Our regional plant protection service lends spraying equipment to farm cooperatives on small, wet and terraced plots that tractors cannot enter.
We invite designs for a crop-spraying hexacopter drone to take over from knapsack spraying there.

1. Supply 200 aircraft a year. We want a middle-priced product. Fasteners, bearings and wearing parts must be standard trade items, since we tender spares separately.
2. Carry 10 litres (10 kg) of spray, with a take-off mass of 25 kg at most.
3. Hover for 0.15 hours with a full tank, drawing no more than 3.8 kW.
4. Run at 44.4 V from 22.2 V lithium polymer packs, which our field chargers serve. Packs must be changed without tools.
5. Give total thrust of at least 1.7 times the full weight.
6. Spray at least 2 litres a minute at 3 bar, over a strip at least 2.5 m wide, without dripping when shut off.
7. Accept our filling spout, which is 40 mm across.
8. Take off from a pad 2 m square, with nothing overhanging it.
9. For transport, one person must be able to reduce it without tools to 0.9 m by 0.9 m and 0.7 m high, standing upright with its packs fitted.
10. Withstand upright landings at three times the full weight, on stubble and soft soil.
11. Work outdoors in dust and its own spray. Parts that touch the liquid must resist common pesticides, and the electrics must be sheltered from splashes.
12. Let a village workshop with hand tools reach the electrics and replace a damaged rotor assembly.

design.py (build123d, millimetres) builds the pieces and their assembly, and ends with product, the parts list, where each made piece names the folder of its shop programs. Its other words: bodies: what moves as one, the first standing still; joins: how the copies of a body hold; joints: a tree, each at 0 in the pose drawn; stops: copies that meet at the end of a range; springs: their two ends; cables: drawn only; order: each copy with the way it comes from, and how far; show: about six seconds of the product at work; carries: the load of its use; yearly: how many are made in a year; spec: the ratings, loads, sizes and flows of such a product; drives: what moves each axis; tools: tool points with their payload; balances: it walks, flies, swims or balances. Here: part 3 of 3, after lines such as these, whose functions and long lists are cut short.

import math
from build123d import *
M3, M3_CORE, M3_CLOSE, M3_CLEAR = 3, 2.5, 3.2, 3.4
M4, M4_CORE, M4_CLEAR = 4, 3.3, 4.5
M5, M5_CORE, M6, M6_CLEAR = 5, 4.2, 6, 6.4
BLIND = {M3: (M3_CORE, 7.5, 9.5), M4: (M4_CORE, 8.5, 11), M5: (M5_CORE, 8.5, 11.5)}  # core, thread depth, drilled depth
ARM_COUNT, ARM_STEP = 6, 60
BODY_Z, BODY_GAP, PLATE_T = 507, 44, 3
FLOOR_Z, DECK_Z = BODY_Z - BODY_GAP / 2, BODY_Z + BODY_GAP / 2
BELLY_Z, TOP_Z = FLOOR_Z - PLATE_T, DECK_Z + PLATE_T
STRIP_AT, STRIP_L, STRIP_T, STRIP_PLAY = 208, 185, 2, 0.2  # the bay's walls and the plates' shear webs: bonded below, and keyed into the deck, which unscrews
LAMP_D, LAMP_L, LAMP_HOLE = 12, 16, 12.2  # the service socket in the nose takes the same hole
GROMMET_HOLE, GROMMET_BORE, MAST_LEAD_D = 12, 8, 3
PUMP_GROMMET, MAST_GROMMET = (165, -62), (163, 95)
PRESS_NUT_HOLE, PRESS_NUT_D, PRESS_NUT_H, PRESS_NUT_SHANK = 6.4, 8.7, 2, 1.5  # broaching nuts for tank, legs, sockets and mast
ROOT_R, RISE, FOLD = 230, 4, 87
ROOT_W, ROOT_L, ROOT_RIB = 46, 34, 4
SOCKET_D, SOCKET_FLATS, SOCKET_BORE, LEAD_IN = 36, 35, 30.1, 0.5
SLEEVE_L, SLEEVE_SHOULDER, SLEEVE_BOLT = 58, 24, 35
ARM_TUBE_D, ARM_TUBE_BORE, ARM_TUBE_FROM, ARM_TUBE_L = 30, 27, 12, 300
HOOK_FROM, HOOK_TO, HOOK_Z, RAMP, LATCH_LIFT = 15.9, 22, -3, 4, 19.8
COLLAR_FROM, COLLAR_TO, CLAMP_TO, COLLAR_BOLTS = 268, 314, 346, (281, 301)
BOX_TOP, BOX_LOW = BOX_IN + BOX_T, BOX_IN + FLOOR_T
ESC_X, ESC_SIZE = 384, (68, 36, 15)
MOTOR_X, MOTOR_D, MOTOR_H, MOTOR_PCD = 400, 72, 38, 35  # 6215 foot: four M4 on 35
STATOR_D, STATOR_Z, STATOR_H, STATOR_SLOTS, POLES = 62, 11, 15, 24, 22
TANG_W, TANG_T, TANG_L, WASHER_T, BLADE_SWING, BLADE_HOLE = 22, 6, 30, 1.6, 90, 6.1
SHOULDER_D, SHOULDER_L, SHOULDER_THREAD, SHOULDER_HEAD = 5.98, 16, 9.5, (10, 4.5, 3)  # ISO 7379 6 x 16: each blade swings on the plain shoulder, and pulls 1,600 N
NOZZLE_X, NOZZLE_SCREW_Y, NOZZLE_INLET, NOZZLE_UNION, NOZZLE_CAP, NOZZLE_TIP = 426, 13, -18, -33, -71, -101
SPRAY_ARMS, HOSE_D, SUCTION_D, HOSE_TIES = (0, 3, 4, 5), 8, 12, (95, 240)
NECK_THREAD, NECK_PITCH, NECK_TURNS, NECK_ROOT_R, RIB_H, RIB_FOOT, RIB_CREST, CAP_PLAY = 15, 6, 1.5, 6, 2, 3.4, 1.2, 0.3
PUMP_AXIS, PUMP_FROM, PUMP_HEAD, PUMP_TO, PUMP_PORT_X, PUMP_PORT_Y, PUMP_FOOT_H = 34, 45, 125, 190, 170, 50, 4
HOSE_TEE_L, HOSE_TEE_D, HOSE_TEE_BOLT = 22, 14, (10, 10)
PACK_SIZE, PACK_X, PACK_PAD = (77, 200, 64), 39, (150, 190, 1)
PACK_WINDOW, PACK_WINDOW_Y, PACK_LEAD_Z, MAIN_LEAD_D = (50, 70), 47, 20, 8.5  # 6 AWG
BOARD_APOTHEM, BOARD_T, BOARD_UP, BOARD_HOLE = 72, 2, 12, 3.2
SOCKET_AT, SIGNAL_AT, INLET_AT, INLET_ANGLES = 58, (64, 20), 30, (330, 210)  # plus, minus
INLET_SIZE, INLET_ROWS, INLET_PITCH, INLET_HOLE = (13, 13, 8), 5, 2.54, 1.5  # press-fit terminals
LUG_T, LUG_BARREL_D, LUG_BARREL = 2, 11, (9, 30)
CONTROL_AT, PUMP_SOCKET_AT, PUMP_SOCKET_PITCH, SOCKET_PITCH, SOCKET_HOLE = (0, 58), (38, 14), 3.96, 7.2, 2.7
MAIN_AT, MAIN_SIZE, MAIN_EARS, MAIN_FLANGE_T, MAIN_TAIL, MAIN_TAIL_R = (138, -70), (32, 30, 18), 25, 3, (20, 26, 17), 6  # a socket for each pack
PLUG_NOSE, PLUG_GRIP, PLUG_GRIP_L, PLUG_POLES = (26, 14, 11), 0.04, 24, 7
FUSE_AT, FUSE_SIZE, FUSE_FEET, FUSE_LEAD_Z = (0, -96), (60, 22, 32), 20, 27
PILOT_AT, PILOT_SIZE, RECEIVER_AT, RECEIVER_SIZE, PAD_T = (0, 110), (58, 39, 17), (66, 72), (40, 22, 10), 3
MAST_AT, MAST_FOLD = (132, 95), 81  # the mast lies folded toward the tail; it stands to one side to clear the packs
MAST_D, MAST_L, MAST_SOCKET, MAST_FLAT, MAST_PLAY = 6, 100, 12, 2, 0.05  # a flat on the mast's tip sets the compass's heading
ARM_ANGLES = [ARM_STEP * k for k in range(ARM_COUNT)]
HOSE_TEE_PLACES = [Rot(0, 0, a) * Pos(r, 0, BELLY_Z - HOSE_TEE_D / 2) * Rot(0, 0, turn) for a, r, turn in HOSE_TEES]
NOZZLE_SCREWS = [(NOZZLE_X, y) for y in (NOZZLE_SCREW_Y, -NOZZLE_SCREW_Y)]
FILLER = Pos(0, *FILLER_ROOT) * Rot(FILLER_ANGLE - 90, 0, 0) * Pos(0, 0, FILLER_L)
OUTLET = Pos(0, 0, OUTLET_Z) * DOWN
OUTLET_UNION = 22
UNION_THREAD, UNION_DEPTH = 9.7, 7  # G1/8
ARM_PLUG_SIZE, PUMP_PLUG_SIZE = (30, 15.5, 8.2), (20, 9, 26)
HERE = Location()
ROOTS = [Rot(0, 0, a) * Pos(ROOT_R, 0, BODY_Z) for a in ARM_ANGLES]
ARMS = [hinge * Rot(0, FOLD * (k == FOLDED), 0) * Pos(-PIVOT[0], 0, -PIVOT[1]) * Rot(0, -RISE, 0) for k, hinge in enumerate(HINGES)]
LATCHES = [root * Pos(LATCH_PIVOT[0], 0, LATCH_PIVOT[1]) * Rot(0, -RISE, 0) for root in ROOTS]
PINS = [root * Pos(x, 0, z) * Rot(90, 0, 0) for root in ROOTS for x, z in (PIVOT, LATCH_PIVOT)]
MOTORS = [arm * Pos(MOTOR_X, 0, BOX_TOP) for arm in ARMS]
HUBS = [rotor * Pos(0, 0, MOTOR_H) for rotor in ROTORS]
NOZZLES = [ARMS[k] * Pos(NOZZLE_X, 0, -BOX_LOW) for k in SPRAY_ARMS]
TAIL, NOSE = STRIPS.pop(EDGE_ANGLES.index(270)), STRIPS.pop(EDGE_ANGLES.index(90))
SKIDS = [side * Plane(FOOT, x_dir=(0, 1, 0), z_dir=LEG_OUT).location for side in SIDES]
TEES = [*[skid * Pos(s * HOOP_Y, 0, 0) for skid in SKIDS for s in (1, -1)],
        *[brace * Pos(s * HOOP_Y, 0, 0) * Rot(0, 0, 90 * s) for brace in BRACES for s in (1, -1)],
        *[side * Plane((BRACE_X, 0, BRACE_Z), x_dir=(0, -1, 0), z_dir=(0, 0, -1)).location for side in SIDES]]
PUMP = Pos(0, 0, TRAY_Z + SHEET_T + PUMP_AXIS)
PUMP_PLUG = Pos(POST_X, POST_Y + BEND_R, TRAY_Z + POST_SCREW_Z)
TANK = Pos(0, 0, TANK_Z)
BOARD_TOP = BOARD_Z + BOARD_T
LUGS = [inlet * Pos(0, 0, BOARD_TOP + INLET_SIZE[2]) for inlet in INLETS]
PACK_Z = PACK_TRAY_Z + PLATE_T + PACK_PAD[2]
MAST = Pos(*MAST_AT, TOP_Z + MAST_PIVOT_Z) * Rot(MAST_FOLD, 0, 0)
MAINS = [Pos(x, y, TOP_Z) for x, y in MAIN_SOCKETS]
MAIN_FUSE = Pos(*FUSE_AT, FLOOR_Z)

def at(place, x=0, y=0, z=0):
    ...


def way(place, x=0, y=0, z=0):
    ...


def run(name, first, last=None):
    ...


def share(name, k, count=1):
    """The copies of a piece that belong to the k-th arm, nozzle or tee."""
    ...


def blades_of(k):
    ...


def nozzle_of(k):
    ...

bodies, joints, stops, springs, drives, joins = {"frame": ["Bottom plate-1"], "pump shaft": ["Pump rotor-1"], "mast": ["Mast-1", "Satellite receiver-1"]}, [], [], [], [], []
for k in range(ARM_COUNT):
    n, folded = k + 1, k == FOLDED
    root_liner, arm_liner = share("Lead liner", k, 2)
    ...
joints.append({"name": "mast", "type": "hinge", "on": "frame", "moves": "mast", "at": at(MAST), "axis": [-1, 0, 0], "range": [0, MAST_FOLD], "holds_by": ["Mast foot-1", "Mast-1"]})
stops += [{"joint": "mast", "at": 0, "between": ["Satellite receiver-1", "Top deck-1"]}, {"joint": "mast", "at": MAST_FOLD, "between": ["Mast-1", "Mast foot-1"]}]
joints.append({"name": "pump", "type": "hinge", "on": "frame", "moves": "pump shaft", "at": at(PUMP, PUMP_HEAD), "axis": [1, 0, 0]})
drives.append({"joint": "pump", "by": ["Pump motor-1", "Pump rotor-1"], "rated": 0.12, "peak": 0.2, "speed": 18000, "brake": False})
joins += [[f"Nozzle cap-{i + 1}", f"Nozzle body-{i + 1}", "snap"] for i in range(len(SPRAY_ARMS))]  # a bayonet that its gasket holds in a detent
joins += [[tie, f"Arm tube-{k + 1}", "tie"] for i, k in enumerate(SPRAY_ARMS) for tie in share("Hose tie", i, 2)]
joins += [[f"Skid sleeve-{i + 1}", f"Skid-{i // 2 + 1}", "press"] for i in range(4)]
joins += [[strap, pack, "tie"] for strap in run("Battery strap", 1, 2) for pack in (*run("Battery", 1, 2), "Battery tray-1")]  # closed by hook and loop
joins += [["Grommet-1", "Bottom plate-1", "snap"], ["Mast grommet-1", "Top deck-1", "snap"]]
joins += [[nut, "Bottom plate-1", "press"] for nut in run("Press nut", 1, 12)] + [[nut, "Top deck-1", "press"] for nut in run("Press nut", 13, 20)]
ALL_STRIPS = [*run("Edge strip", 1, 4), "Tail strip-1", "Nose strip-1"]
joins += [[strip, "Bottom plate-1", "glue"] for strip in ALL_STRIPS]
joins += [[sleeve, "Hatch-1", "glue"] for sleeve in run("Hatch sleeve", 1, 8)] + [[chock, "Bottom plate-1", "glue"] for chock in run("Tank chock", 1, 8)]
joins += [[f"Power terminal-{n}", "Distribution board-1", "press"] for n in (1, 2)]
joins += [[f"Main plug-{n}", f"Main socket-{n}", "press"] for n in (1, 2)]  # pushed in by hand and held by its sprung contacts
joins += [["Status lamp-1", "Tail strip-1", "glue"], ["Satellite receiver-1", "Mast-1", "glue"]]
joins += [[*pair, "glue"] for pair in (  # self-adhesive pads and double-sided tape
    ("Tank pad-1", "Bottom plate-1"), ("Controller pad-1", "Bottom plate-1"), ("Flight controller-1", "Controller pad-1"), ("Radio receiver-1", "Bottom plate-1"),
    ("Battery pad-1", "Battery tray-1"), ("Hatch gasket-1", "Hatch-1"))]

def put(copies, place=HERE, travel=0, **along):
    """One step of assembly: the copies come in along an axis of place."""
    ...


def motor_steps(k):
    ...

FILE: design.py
def arm_steps(k):
    n, arm, screws = k + 1, ARMS[k], share("Box screw with thread lock", k, 12)
    floor = [put(f"Box floor-{n}")]
    if k in SPRAY_ARMS:
        (body, union, cap), nozzle = nozzle_of(k), NOZZLES[SPRAY_ARMS.index(k)]
        floor += [put(body, arm, 20, z=-1), put(union, arm, 15, x=-1), {**put(cap, arm, 20, z=-1), "turn": {"at": at(nozzle), "axis": way(nozzle, z=1), "angle": 90}},
                  put(share("Nozzle screw", SPRAY_ARMS.index(k), 2), arm, 12, z=1)]
    floor.append(put(f"Motor controller-{n}", arm, 20, z=1))
    return [put(f"Motor box-{n}"), {"group": f"motor {n}", "steps": motor_steps(k)}, put(f"@motor {n}", arm, 20, z=1), put(share("Motor screw with thread lock", k, 4), arm, 45, z=-1),
            put(f"Motor clamp-{n}", arm, 45, x=-1), put(share("Box post", k, 2), arm, 35, z=-1), put(screws[:6], arm, 12, z=1),
            {"group": f"floor {n}", "steps": floor}, put(f"@floor {n}", arm, 30, z=-1), put(screws[6:], arm, 12, z=-1),
            put(f"Arm tube-{n}", arm, 50, x=-1), put(f"Arm sleeve-{n}", arm, 50, x=-1), put(share("Lead liner", k, 2)[1], arm, 20, x=-1), put(share("Cross bolt", k, 3), arm, 45, y=-1),
            put(share("Cross bolt nut", k, 3), arm, 10, y=1), put(share("Collar screw with thread lock", k, 3), arm, 20, y=-1)]


def root_steps(k):
    n, root = k + 1, ROOTS[k]
    steps = [put(f"Root block-{n}"), put([share("Lead liner", k, 2)[0], f"Fold buffer-{n}"], root, 30, x=1)]
    return [{"group": f"root {n}", "steps": steps}, put(f"@root {n}", root, 40, x=1)]


def hinge_steps(k):
    n, root = k + 1, ROOTS[k]
    pins, clips = [f"Hinge pin-{n}", f"Latch pin-{n}"], share("Pin clip", k, 4)
    return [{"group": f"arm {n}", "steps": arm_steps(k)}, put(f"@arm {n}", root, 40, x=1), put(f"Latch spring-{n}", root, 25, z=1), put(f"Latch-{n}", LATCHES[k], 25, z=1),
            put(pins, root, 55, y=-1), put(clips, PINS[2 * k], 12, x=-1)]


def propeller_steps(k):
    n, hub, washers = k + 1, HUBS[k], share("Blade washer", k, 4)
    steps = [put(f"Propeller hub-{n}"), put(washers[:2], hub, 15, z=1), put(blades_of(k), hub, 30, z=1), put(washers[2:], hub, 10, z=1), put(f"Propeller cap-{n}", hub, 15, z=1),
             put(share("Blade bolt", k, 2), hub, 30, z=-1), put(share("Blade nut", k, 2), hub, 12, z=1)]
    return [{"group": f"propeller {n}", "steps": steps}, put(f"@propeller {n}", hub, 20, z=1), put(share("Propeller screw with thread lock", k, 4), hub, 35, z=1)]


def tee_steps(*tees):
    """Bolts and nuts for tees whose bolts lie the same way."""
    both = lambda name: [copy for t in tees for copy in share(name, t, 2)]
    return [put(both("Tee bolt"), TEES[tees[0]], 35, z=1), put(both("Tee nut"), TEES[tees[0]], 12, z=-1)]


def hoop_steps(number, right, left):
    return [put(f"Leg hoop-{number}"), put(f"Tube tee-{right + 1}", SKIDS[0], 135, y=-1), put(f"Tube tee-{left + 1}", SKIDS[1], 135, y=-1)]


def skid_steps(i):
    skid, (tee_a, tee_b), (foam_a, foam_b) = SKIDS[i], share("Tube tee", i, 2), share("Skid sleeve", i, 2)
    return [put(f"Skid-{i + 1}"), put(tee_a, skid, 220, x=1), put(tee_b, skid, 220, x=-1), put(foam_a, skid, 180, x=1), put(foam_b, skid, 180, x=-1)]


pump_steps = [put("Pump rail-1"), put(run("Clamp half", 5, 6), HERE, 20, z=1), put(run("Clamp half", 11, 12), HERE, 20, z=-1), put("Pump tray-1", HERE, 20, z=1),
              put(run("Clamp bolt", 1, 4), HERE, 40, z=1), put(run("Clamp nut", 1, 4), HERE, 15, z=-1),
              put(["Pump motor-1", "Pump head-1", "Pump rotor-1"], HERE, 60, y=-1), put(run("Pump bolt", 1, 4), HERE, 20, z=-1), put(run("Pump nut", 1, 4), HERE, 12, z=1),
              put("Pump plug-1", HERE, 20, y=-1), put("Plug screw-1", HERE, 12, y=1)]
gear_steps = [*pump_steps, put("Tube tee-9", HERE, 40, x=1), put("Tube tee-10", HERE, 40, x=-1), put(run("Leg brace", 1, 2), HERE, 135, y=1), *tee_steps(8, 9),
              {"group": "front hoop", "steps": hoop_steps(1, 4, 7)}, put("@front hoop", HERE, 45, y=1), {"group": "rear hoop", "steps": hoop_steps(2, 5, 6)}, put("@rear hoop", HERE, 45, y=-1),
              *tee_steps(4, 5), *tee_steps(6, 7)]
for i in range(2):
    gear_steps += [{"group": f"skid {i + 1}", "steps": skid_steps(i)}, put(f"@skid {i + 1}", SKIDS[i], 45, y=-1), *tee_steps(2 * i, 2 * i + 1)]
tank_steps = [put("Tank-1"), {**put("Filler cap-1", FILLER, 24, z=1), "lead": NECK_PITCH, "at": at(TANK * FILLER)},
              {**put("Outlet cap-1", OUTLET, 36, z=1), "lead": NECK_PITCH, "at": at(TANK * OUTLET)}, put(run("Tank strap", 1, 2), HERE, 185, z=-1)]
board_steps = [put("Distribution board-1"), put([*run("Arm plug", 1, 6), *run("Arm fuse", 1, 6)], HERE, 15, z=1), put(run("Power terminal", 1, 2), HERE, 15, z=1)]
deck_steps = [put("Top deck-1"), put(run("Press nut", 13, 20), HERE, 10, z=-1)]
hatch_steps = [put("Hatch-1"), put(["Hatch gasket-1", *run("Hatch sleeve", 1, 8)], HERE, 10, z=-1)]
order = [
    put("Bottom plate-1"), put(run("Press nut", 1, 12), HERE, 10, z=1), put("Grommet-1", HERE, 10, z=1),
    *[step for k in range(ARM_COUNT) for step in root_steps(k)], put(run("Root screw with thread lock", 1, 24), HERE, 15, z=-1),
    put(run("Spacer", 1, 8), HERE, 50, z=1), put(run("Spacer screw with thread lock", 1, 8), HERE, 12, z=-1), put(run("Board standoff", 1, 6), HERE, 50, z=1), put(run("Board screw with thread lock", 1, 6), HERE, 12, z=-1),
    put("Main fuse-1", HERE, 50, z=1), put(run("Fuse screw with thread lock", 1, 2), HERE, 12, z=-1),
    put(run("Hose tee", 1, 3), HERE, 20, z=-1), put(run("Hose tee bolt", 1, 3), HERE, 50, z=1), put(run("Hose tee nut", 1, 3), HERE, 20, z=-1), put(["Tank pad-1", *run("Tank chock", 1, 8)], HERE, 25, z=-1),
    put(run("Clamp half", 1, 4), HERE, 20, z=-1), {"group": "landing gear", "steps": gear_steps}, put("@landing gear", HERE, 30, z=-1),
    put(run("Clamp half", 7, 10), HERE, 25, z=-1), put(run("Leg screw with thread lock", 1, 8), HERE, 35, z=-1),
    {"group": "tank", "steps": tank_steps}, {"put": ["@tank"], "path": [[0, 0, -24], [0, 480, 0]]},
    put(run("Strap screw with thread lock", 1, 4), HERE, 20, z=-1),
    put(["Controller pad-1", "Radio receiver-1"], HERE, 50, z=1), put("Flight controller-1", HERE, 50, z=1),
    {"group": "board", "steps": board_steps}, put("@board", HERE, 50, z=1), put(run("Board screw with thread lock", 7, 12), HERE, 45, z=1),
    put(ALL_STRIPS, HERE, 60, z=1),  # bonded in a jig that has the deck's slots
    put("Status lamp-1", HERE, 25, y=-1), put("Service socket-1", HERE, 25, y=1), put("Socket nut-1", HERE, 20, y=-1),
    *[step for k in range(ARM_COUNT) for step in hinge_steps(k)],
    {"group": "deck", "steps": deck_steps}, put("@deck", HERE, 30, z=1), put(run("Root screw with thread lock", 25, 48), HERE, 15, z=1),
    put(run("Main socket", 1, 2), HERE, 30, z=1), put(run("Socket screw with thread lock", 1, 4), HERE, 25, z=1),
    put(["Mast foot-1", "Mast-1"], HERE, 15, z=1), put(run("Mast screw with thread lock", 1, 4), HERE, 30, z=1), put("Satellite receiver-1", MAST, 20, z=1), put("Mast grommet-1", HERE, 10, z=1),
    put(run("Cable lug", 1, 2), HERE, 40, z=1), put(run("Terminal screw with thread lock", 1, 2), HERE, 40, z=1),  # these and all plugs are reached through the service opening
    {"group": "hatch", "steps": hatch_steps}, put("@hatch", HERE, 20, z=1), put(run("Hatch screw with thread lock", 1, 4), HERE, 15, z=1),
    put(run("Tray spacer", 1, 4), HERE, 15, z=1), put("Battery tray-1", HERE, 20, z=1), put(run("Tray screw with thread lock", 1, 4), HERE, 25, z=1), put("Battery pad-1", HERE, 15, z=1),
    put(run("Battery", 1, 2), HERE, 30, z=1), {"put": run("Battery strap", 1, 2), "in_place": "tied"}, put(run("Main plug", 1, 2), HERE, 25, y=-1), {"put": run("Hose tie", 1, 8), "in_place": "tied"},
    *[step for k in range(ARM_COUNT) for step in propeller_steps(k)],
]

# Main rail: 44.4 V from the two packs, 85 A hovering with a full tank and 230 A for seconds at full thrust. Each pack has its own 250 A anti-spark plug (either is the isolator);
#   6 AWG leads join the two sockets in series through the 200 A fuse, and end on the board's 250 A terminals.
# 5 V rail: 0.85 A from two 100 V step-down converters of 1 A, each behind its own 1 A fuse and joined by diodes, so that either keeps the flight controller alive.
# Rotors 1 to 6: an 80 A controller in each box, 14 A hovering and 38 A at peak, behind its own 60 A fuse, by two 12 AWG leads from its XT60 socket, pulses by a two-core lead from the board,
# Pump: 44.4 V, 1.2 A rated and 2 A at peak, behind its own 5 A fuse; plus, minus and pulses run from a 10 A socket on the board, through the plug on the tray's post, to its built-in driver.
# Flight controller: 5 V and ground by two cores, and all pulses by a bundle, from the board; radio receiver, satellite receiver, lamp and service socket each by a multi-core lead to the flight controller.
X, Y, Z, BACK_X, BACK_Y, BACK_Z = (1, 0, 0), (0, 1, 0), (0, 0, 1), (-1, 0, 0), (0, -1, 0), (0, 0, -1)
RED, DARK, WHITE, YELLOW = "red rubber", "black rubber", "white plastic", "#e0a820 plastic"
LEAD_Z, LEAD_LOW, LEAD_BOW = -1.5, -3.6, 44  # the arm leads' height in the hinge and under the cross bolts, and the bow in the bay that pays out 30 for the fold


def route(body, place, *stations):
    return [[body, at(place, *point), way(place, *heading)] for point, heading in stations]


def fixed(*stations):
    return route("frame", HERE, *stations)


def cable(d, finish, *routes):
    return {"d": d, "finish": finish, "through": [station for stations in routes for station in stations]}


def hose_along(k, side):
    """Past one side of the hinge, then under the arm to its nozzle."""
    under = -(ARM_TUBE_D + HOSE_D) / 2
    return route("frame", ROOTS[k], ((-12, 44 * side, -42), (1, -0.35 * side, -0.15))) + route(
        f"arm {k + 1}", ARMS[k], ((60, 15 * side, -24), (1, -0.65 * side, 0.15)), ((HOSE_TIES[0], 0, under), X), ((HOSE_TIES[1], 0, under), X), ((COLLAR_FROM + 12, 0, under - 3.5), X),
        ((CLAMP_TO - 16, 0, under - 4), X), ((NOZZLE_X + NOZZLE_UNION, 0, NOZZLE_INLET - BOX_LOW), X))


def port(tee, heading, leaving=True):
    return route("frame", HOSE_TEE_PLACES[tee], ([HOSE_TEE_L * v for v in heading], [v if leaving else -v for v in heading]))


cables = []

for k, angle in enumerate(ARM_ANGLES):
    arm, spoke, esc_in, esc_out = f"arm {k + 1}", Rot(0, 0, angle), ESC_X - ESC_SIZE[0] / 2, ESC_X + ESC_SIZE[0] / 2
    for d, finish, y, bow in ((4, DARK, -2.3, -LEAD_BOW), (4, RED, 2.3, LEAD_BOW), (2, WHITE, -5.4, 0)):
        if bow:
            start = [((SOCKET_AT + ARM_PLUG_SIZE[0], 1.5 * y, BOARD_TOP + 4), X), ((155, bow, BODY_Z + LEAD_Z), X)]
        else:
            start = [((*SIGNAL_AT, BOARD_TOP), Z), ((SIGNAL_AT[0] + 22, SIGNAL_AT[1], BODY_Z + 14), X), ((140, -24, BODY_Z + 16), X), ((175, -15, BODY_Z + 9), (1, 0.2, -0.4))]
        cables.append(cable(d, finish, route("frame", spoke, *start), route("frame", ROOTS[k], ((4 - ROOT_L, y, LEAD_Z), X), ((-ROOT_RIB, y, LEAD_Z), X)),
                            route(arm, ARMS[k], ((ARM_TUBE_FROM, y, LEAD_Z), X), ((SLEEVE_BOLT, y, LEAD_LOW), X), ((COLLAR_TO, y, LEAD_LOW), X), ((esc_in, y, -7), X))))
    for finish, y in ((RED, -4.2), ("blue rubber", 0), (DARK, 4.2)):
        cables.append(cable(4, finish, route(arm, ARMS[k], ((esc_out, y, -12.5), X), ((esc_out + 12, y, -0.5), Z), ((esc_out, y, 11.5), BACK_X), ((MOTOR_X - 16, y, 11.5), BACK_X),
                                             ((MOTOR_X - 28.5, y, BOX_TOP + STATOR_Z - 3.5), Z))))
for main, lug, side, (to_board, to_fuse) in zip(MAINS, LUGS, (1, -1), ((RED, DARK), (DARK, RED))):
    inward, plug_end = (-side, 0, 0), -MAIN_SIZE[1] / 2 - PLUG_GRIP_L
    for finish, x in ((RED, PLUG_POLES), (DARK, -PLUG_POLES)):  # each pack's two leads loop to its own plug
        loop = (MAIN_AT[0] - PACK_X) / 2 + side * x
        cables.append(cable(MAIN_LEAD_D, finish, route("frame", main, ((x, plug_end, MAIN_SIZE[2] / 2), BACK_Y), ((x - side * loop, plug_end - loop, 26), (-side, 0, 0.2))),
                            fixed(((side * PACK_X - x, -PACK_SIZE[1] / 2, PACK_Z + PACK_LEAD_Z), Y))))
    tail = lambda y: route("frame", main, ((-side * MAIN_TAIL[0] / 2, y, 6 - MAIN_TAIL[2]), inward))
    cables += [cable(MAIN_LEAD_D, to_board, tail(6), route("frame", lug, ((LUG_BARREL[1], 0, LUG_BARREL_D / 2 - LEAD_IN), BACK_X))),
               cable(MAIN_LEAD_D, to_fuse, tail(-6), route("frame", MAIN_FUSE, ((side * FUSE_SIZE[0] / 2, 0, FUSE_LEAD_Z), inward)))]
PILOT = Pos(*PILOT_AT, FLOOR_Z + PAD_T)
pilot_top = lambda x: route("frame", PILOT, ((x, -14, PILOT_SIZE[2]), BACK_Z))
pilot_side = lambda y, z: route("frame", PILOT, ((PILOT_SIZE[0] / 2, y, z), BACK_X))
cables += [
    cable(1.2, DARK, fixed(((RECEIVER_AT[0] + 14, RECEIVER_AT[1] - RECEIVER_SIZE[1] / 2, FLOOR_Z + 5), BACK_Y), ((135, 0, FLOOR_Z + 4), (0.7, -0.7, 0)), ((160, -45, FLOOR_Z + 11), (0.4, -0.9, 0)),
                           ((PUMP_GROMMET[0] + 2.6, PUMP_GROMMET[1], FLOOR_Z + 2), BACK_Z), ((PUMP_GROMMET[0] + 2.6, PUMP_GROMMET[1], BELLY_Z - 40), BACK_Z))),
    *[cable(d, finish, fixed(((x, CONTROL_AT[1], BOARD_TOP), Z), ((x, 76, BODY_Z + 12), Y)), pilot_top(x)) for d, finish, x in ((3, WHITE, -5), (1.6, DARK, 0), (1.6, RED, 2))],
    cable(MAST_LEAD_D, DARK, route("mast", MAST, ((12, 0, MAST_L), BACK_Z), ((9, 0, 50), BACK_Z)),
          fixed(((*MAST_GROMMET, TOP_Z + 2), BACK_Z), ((*MAST_GROMMET, BODY_Z + 8), BACK_Z), ((135, 92, FLOOR_Z + 4), BACK_X), ((70, 96, FLOOR_Z + 5), (-1, 0.1, 0))), pilot_side(-6, 10)),  # with a drip loop
    cable(2.5, DARK, fixed(((RECEIVER_AT[0] - 14, RECEIVER_AT[1] + RECEIVER_SIZE[1] / 2, FLOOR_Z + 5), Y)), pilot_side(-14, 6)),
    cable(2.5, DARK, route("frame", TAIL, ((0, 0, STRIP_T - LAMP_L), BACK_Z)), fixed(((12, -115, DECK_Z - 5), Y), ((12, 76, DECK_Z - 5), Y)), pilot_top(12)),
    cable(3, DARK, route("frame", NOSE, ((0, 0, STRIP_T - LAMP_L), BACK_Z)), route("frame", PILOT, ((0, PILOT_SIZE[1] / 2, 9), BACK_Y))),
]
for d, finish, pin, (dx, dy) in ((2.2, RED, -1, (0, -1.4)), (2.2, DARK, 0, (0, 1.4)), (1.4, WHITE, 1, (-2.4, 0))):
    o, (x, y) = 2.4 * pin, (PUMP_GROMMET[0] + dx, PUMP_GROMMET[1] + dy)
    cables.append(cable(d, finish, fixed(((PUMP_SOCKET_AT[0], PUMP_SOCKET_AT[1] + pin * PUMP_SOCKET_PITCH, BOARD_TOP), Z), ((60, 5 + o, BODY_Z + 14), (1, -0.5, 0)), ((110, -25 + o, BODY_Z + 7), (1, -0.5, -0.1)),
                                         ((152, -50 + o, BODY_Z + 5), (0.7, -0.6, -0.3)), ((x, y, FLOOR_Z + 2), BACK_Z), ((x, y, BELLY_Z - 3), BACK_Z),
                                         ((176, -75 + o, 425), (0.3, -0.3, -1)), ((186, -60 + 2 * o, 320), (0, 0.6, -1))),
                        route("frame", PUMP_PLUG, ((PUMP_PLUG_SIZE[0] / 2, -5, 7 + o), BACK_X))))
    cables.append(cable(d, finish, route("frame", PUMP_PLUG, ((o, -5, -PUMP_PLUG_SIZE[2] / 2), BACK_Z)), route("frame", PUMP, ((PUMP_HEAD - 16 + o, 8, 27), BACK_Z))))
HOSE_Z = BELLY_Z - HOSE_TEE_D / 2
cables += [
    cable(SUCTION_D, YELLOW, route("frame", TANK * OUTLET, ((0, 0, OUTLET_UNION), Z)), fixed(((16, -48, 180), (0.5, -0.8, -0.3)), ((115, -102, 176), X)), route("frame", PUMP, ((PUMP_PORT_X, -PUMP_PORT_Y, 0), Y))),
    cable(HOSE_D, YELLOW, route("frame", PUMP, ((PUMP_PORT_X, PUMP_PORT_Y, 0), Y)), fixed(((188, 145, 245), (0, 0.45, 1)), ((190, 165, 390), Z), ((184, 110, 460), BACK_Y), ((112, -10, 462), (-0.2, -1, 0))), port(0, Y, False)),
    cable(HOSE_D, YELLOW, port(0, X), hose_along(0, -1)),
    cable(HOSE_D, YELLOW, port(0, BACK_X), fixed(((106, -184, HOSE_Z - 1), (-0.866, -0.5, 0)), ((60, -204, HOSE_Z - 2), (-1, -0.1, 0))), port(1, X, False)),
    cable(HOSE_D, YELLOW, port(1, BACK_X), hose_along(4, 1)),
    cable(HOSE_D, YELLOW, port(1, Y), port(2, Y, False)),
    cable(HOSE_D, YELLOW, port(2, BACK_X), fixed(((70, -144, HOSE_Z - 8), (1, 0.1, -0.1)), ((112, -142.5, HOSE_Z - 12), (1, -0.15, 0))), hose_along(5, 1)),
    cable(HOSE_D, YELLOW, port(2, X), fixed(((-110, -150, HOSE_Z - 1), BACK_X), ((-165, -100, HOSE_Z - 1), (-0.5, 0.866, 0))), hose_along(3, 1)),
]

BLACK, BRIGHT, CARBON = "#141416 anodised aluminium", "aluminium", "#1c1c1e plastic"
LAMINATE = "phenolic laminate"
BAR, SHEET, STAINLESS = "aluminium 6061-T6", "aluminium 5052-H32", "stainless steel 303"
MOTOR_KIT = "frameless outrunner motor 6215, 24 slots, 22 poles, 180 KV, 44.4 V 1200 W continuous, sensorless, windings varnished"
PUMP_UNIT = "brushless diaphragm pump 44.4 V 60 W with built-in driver for servo pulses, pressure switch and push-in unions 12 and 8 mm, 5 L/min open, 2.8 L/min at 3 bar"
MAST_UNIT = "folding GNSS mount, locking hinge with keyed mast 6 x 100"


def made(name, material, finish, **more):
    return {name: {"folder": name.lower().replace(" ", "_"), "material": material, "finish": finish, **more}}


def bought(name, what, finish=None, material=None, grams=None, **more):
    return {name: {"bought": what, **{key: value for key, value in dict(finish=finish, material=material, grams=grams).items() if value}, **more}}


def thread(male, d, pitch, start, end):
    return {"male": male, "d": d, "pitch": pitch, "from": list(start), "to": list(end)}


product = {
    "name": "Crop-spraying hexacopter drone, 10 L",
    "yearly": 200,
    "pieces": {
        **made("Bottom plate", LAMINATE, CARBON), **made("Top deck", LAMINATE, CARBON), **made("Edge strip", LAMINATE, CARBON), **made("Tail strip", LAMINATE, CARBON),
        **made("Battery tray", LAMINATE, CARBON), **made("Hatch", LAMINATE, CARBON), **made("Nose strip", LAMINATE, CARBON, folder="tail_strip"), **made("Spacer", BAR, BLACK),
        **made("Root block", BAR, BLACK), **made("Arm sleeve", BAR, BLACK), **made("Latch", BAR, BLACK), **made("Hinge pin", STAINLESS, "stainless steel"),
        **made("Latch pin", STAINLESS, "stainless steel"), **made("Latch spring", "stainless steel 304", "stainless steel"),
        **bought("Fold buffer", "EPDM rubber sheet 3 mm, 90 Shore A, cut to 34 x 12", "black rubber", "rubber EPDM", 1.5),
        **bought("Lead liner", "EPDM rubber tube 25.4 x 19, cut to 10", "black rubber", "rubber EPDM", 2.7),
        **made("Motor clamp", BAR, BLACK), **made("Motor box", BAR, BLACK), **made("Box floor", SHEET, BLACK), **made("Box post", BAR, BLACK),
        **made("Motor base", BAR, BRIGHT), **made("Motor bell", BAR, "#55585e anodised aluminium"), **made("Motor shaft", STAINLESS, "stainless steel"),
        **made("Distance tube", STAINLESS, "stainless steel"),
        **made("Propeller hub", BAR, BLACK), **made("Propeller cap", BAR, BLACK),
        **made("Leg hoop", BAR, BLACK), **made("Skid", BAR, BRIGHT), **made("Leg brace", BAR, BLACK), **made("Pump rail", BAR, BLACK),
        **bought("Skid sleeve", "foam pipe insulation, bore 15, wall 9, cut to 165", "black foam", "foam", 7), **made("Tube tee", "PA6-GF30", "black plastic"), **made("Clamp half", BAR, BLACK),
        **made("Tank", "HDPE", "#f1ecd2 plastic"),
        **made("Tank strap", SHEET, BRIGHT), **made("Pump tray", SHEET, BRIGHT),
        **bought("Tank pad", "self-adhesive foam sheet 6 mm, cut to 100 x 120", "black foam", "foam", 11),
        **bought("Controller pad", "self-adhesive foam sheet 3 mm, cut to 58 x 39", "black foam", "foam", 1),
        **bought("Battery pad", "EPDM rubber sheet 1 mm, cut to 150 x 190 with four windows", "black rubber", "rubber EPDM", 18),
        **bought("Tank chock", "EPDM rubber sheet 15 mm, cut to 30 x 21.5 and bevelled at 45 degrees", "black rubber", "rubber EPDM", 7.6),
        **bought("Hatch gasket", "self-adhesive foam sheet 3 mm, cut to a ring 7 wide", "black foam", "foam", 2.2),
        **made("Distribution board", "FR4", "green plastic"),
        **bought("Arm tube", "roll-wrapped carbon fibre tube 30 x 27, cut to 300, with three 3.2 cross holes drilled in line in one jig, at 23, 269 and 289", "#26272b plastic", "carbon fibre", 62),
        **bought("Mast foot", MAST_UNIT, BLACK, "aluminium", 14), **bought("Mast", MAST_UNIT, BLACK, "aluminium", 13),
        **bought("Motor stator", MOTOR_KIT, "copper", "steel", 170),
        **bought("Motor magnet ring", MOTOR_KIT, "black paint", "steel", 95),
        **bought("Bearing outer ring", "BEARING 698"), **bought("Bearing inner ring", "BEARING 698"),
        **bought("Wave washer", "wave spring washer 18.6 x 16 for preloading a 698 bearing, 1.8 free, 20 N at 1", "stainless steel", "stainless steel", 0.2),
        **bought("Motor controller", "brushless motor controller (ESC) 80 A 12S, potted, field-oriented, with 12 AWG leads in braided sleeves", "#2a3550 anodised aluminium", "aluminium", 75),
        **bought("Propeller blade CW", "folding propeller blade 22 x 8 inch, clockwise", "#2b2c2f plastic", "carbon fibre", 38),
        **bought("Propeller blade CCW", "folding propeller blade 22 x 8 inch, anticlockwise", "#2b2c2f plastic", "carbon fibre", 38),
        **bought("Nozzle body", "spray nozzle body with anti-drip valve, G1/8 inlet", "#25252a plastic", "PP", 32,
                 threads=[thread(False, UNION_THREAD, 0.907, (-19, 0, NOZZLE_INLET), (UNION_DEPTH - 18, 0, NOZZLE_INLET)), *[thread(False, M3, 0.5, (0, y, 0), (0, y, -7)) for _, y in NOZZLE_SCREWS]]),
        **bought("Nozzle union", "push-in hose union 8 mm x G1/8 with seal", "nickel", "brass", 8, threads=[thread(True, UNION_THREAD, 0.907, (-19, 0, 0), (UNION_DEPTH - 19, 0, 0))]),
        **bought("Nozzle cap", "quarter-turn nozzle cap with gasket and 110-015 fan tip, 0.6 L/min at 3 bar", "#45d98a plastic", "acetal (POM)", 9),
        **bought("Hose tie", "cable tie 4.8 x 160", "black plastic", "PA6", 0.6),
        **bought("Pump motor", PUMP_UNIT, "black paint", "steel", 290), **bought("Pump head", PUMP_UNIT, "#ddd3b8 plastic", "PP", 90), **bought("Pump rotor", PUMP_UNIT, "steel", "steel", 130),
        **bought("Hose tee", "push-in hose tee 8 mm", "black plastic", "acetal (POM)", 10),
        **bought("Filler cap", "screw cap S60 x 6 with gasket and breather vent", "white plastic", "PP", 22),
        **bought("Outlet cap", "screw cap 40 x 6 with gasket, strainer and 12 mm push-in union", "#6b5a2e plastic", "PP", 20),
        **bought("Battery", "lithium polymer battery pack 6S 22.2 V 16 Ah with protection board, thermistor, balance socket and 6 AWG leads", "#2e3036 plastic", "plastic", 1960),
        **bought("Battery strap", "hook-and-loop strap 25 x 500", "black fabric", "fabric", 12),
        **bought("Main plug", "two-pole anti-spark plug 250 A, on the pack's leads", "#d8352a plastic", "PA6", 30),
        **bought("Main socket", "two-pole anti-spark panel socket 250 A, right-angled, with sealed flange and 6 AWG leads", "black plastic", "PA6", 35),
        **bought("Main fuse", "bolt-down fuse 200 A 58 V in a covered holder", "black plastic", "PA6", 45,
                 threads=[thread(False, M3, 0.5, (x, 0, 0), (x, 0, BLIND[M3][1])) for x in (FUSE_FEET, -FUSE_FEET)]),
        **bought("Power terminal", "press-fit power terminal M6, 25 pins, 250 A", "tin", "brass", 11, threads=[thread(False, M6, 1, (0, 0, INLET_SIZE[2]), (0, 0, 1))]),
        **bought("Cable lug", "crimped tube lug M6 for 6 AWG, with shrink sleeve", "tin", "copper", 8),
        **bought("Arm plug", "XT60PW socket with its plug, 60 A", "yellow plastic", "PA6", 9),
        **bought("Arm fuse", "soldered board fuse 60 A 75 V DC", "white plastic", "plastic", 3),
        **bought("Pump plug", "three-pole panel plug and socket MR30, 15 A", "black plastic", "PA6", 6, threads=[thread(False, M3, 0.5, (0, 0, 0), (0, -7.5, 0))]),
        **bought("Flight controller", "flight controller 5 V 3 W with gyroscopes, accelerometers and barometer", "#3a3d42 plastic", "ABS", 46),
        **bought("Radio receiver", "radio receiver 2.4 GHz 5 V 0.3 W", "black plastic", "ABS", 12),
        **bought("Satellite receiver", "GNSS receiver and compass 5 V 0.5 W", "#4a4c55 plastic", "ASA", 37),
        **bought("Status lamp", "panel LED lamp 12 mm, 5 V 0.3 W", "white plastic", "PC", 6),
        **bought("Service socket", "sealed USB panel socket M12 x 1 with cap and lead", "black plastic", "PA6", 8, threads=[thread(True, LAMP_D, 1, (0, 0, 0), (0, 0, -LAMP_L))]),
        **bought("Grommet", "grommet 12 x 8", "black rubber", "rubber EPDM", 0.7),
        **bought("Mast grommet", "split sealing grommet 12 x 3", "black rubber", "rubber EPDM", 1),
        **bought("Board standoff", "brass standoff M3 x 12, tapped through", "nickel", "brass", 2, threads=[thread(False, M3, 0.5, (0, 0, 0), (0, 0, BOARD_UP))]),
        **bought("Press nut", "knurled broaching nut M4 for laminate, hole 6.4", "stainless steel", "stainless steel", 0.9, threads=[thread(False, M4, 0.7, (0, 0, PRESS_NUT_H), (0, 0, -PRESS_NUT_SHANK))]),
        **bought("Tray spacer", "spacer sleeve 8 x 3.2 x 4", BLACK, "aluminium", 0.5), **bought("Hatch sleeve", "spacer sleeve 8 x 3.2 x 2", BLACK, "aluminium", 0.25),
        **{name: {"bought": size, "finish": "stainless steel"} for size, names in {
            "ISO7380 M3x8": ["Spacer screw with thread lock", "Board screw with thread lock", "Box screw with thread lock", "Fuse screw with thread lock", "Nozzle screw", "Plug screw"],
            "ISO7380 M3x12": ["Hatch screw with thread lock"], "ISO7380 M3x20": ["Tray screw with thread lock"], "ISO7380 M3x25": ["Hose tee bolt"],
            "ISO7380 M3x30": ["Propeller screw with thread lock", "Tee bolt"], "ISO4762 M3x14": ["Collar screw with thread lock"], "ISO4762 M3x40": ["Cross bolt"],
            "ISO7380 M4x10": ["Root screw with thread lock", "Motor screw with thread lock", "Mast screw with thread lock", "Strap screw with thread lock", "Socket screw with thread lock"],
            "ISO7380 M4x16": ["Pump bolt"], "ISO7380 M4x30": ["Leg screw with thread lock"], "ISO7380 M4x35": ["Clamp bolt"],
            "ISO7380 M5x8": ["Shaft screw with thread lock"], "ISO7380 M6x8": ["Terminal screw with thread lock"], "ISO7089 M5": ["Shaft washer"], "DIN6799 4": ["Pin clip"],
            "ISO10511 M3": ["Cross bolt nut", "Tee nut", "Hose tee nut"], "ISO10511 M4": ["Clamp nut", "Pump nut"], "ISO7040 M5": ["Blade nut"], "ISO4035 M12x1": ["Socket nut"]}.items() for name in names},
        **bought("Blade bolt", "socket shoulder screw ISO 7379 6 x 16, M5, class 12.9, zinc flake", "zinc steel", "steel", 7,
                 threads=[thread(True, M5, 0.8, (0, 0, -SHOULDER_L), (0, 0, -SHOULDER_L - SHOULDER_THREAD))]),
        **bought("Blade washer", "NYLON M6"),
    },
    "bodies": bodies,
    "joins": joins,
    "joints": joints,
    "stops": stops,
    "springs": springs,
    "drives": drives,
    "tools": [{"on": "Tank-1", "at": at(TANK), "payload_kg": 10}],  # 27.2 kg at take-off; where 25 is the limit, the tank is filled to 7.8 litres
    "balances": True,
    "cables": cables,
    "order": order,
    "show": [
        {"move": {"latch 4": LATCH_LIFT}, "seconds": 0.3},
        {"move": {"fold 4": -FOLD, "mast": MAST_FOLD}, "seconds": 1.2},
        {"move": {"latch 4": 0, "blade 4a": -BLADE_SWING, "blade 4b": -BLADE_SWING}, "seconds": 0.7},
        {"move": {**{f"rotor {k + 1}": 2160 for k in range(ARM_COUNT)}, "pump": 2160}, "seconds": 3.8, "steady": True},
    ],
    "carries": [{"on": ["Tank-1"], "newtons": 100}],
    "spec": {
        "grams": 15000,
        "volts": 44.4, "watts": 3800, "run_hours": 0.15,
        "loads": [{"on": "Motor base-1", "newtons": 85, "way": way(MOTORS[0], z=1), "at": at(MOTORS[0])}],  # full thrust of one rotor
        "flows": [{"of": "water", "bar": 0.02, "in": at(TANK, z=20), "out": at(TANK * OUTLET, z=OUTLET_UNION - 1), "bore": 4},
                  {"of": "water", "bar": 3, "in": at(NOZZLES[0], NOZZLE_UNION + 1, 0, NOZZLE_INLET), "out": at(NOZZLES[0], z=NOZZLE_TIP + 0.5), "bore": 1}],
    },
}
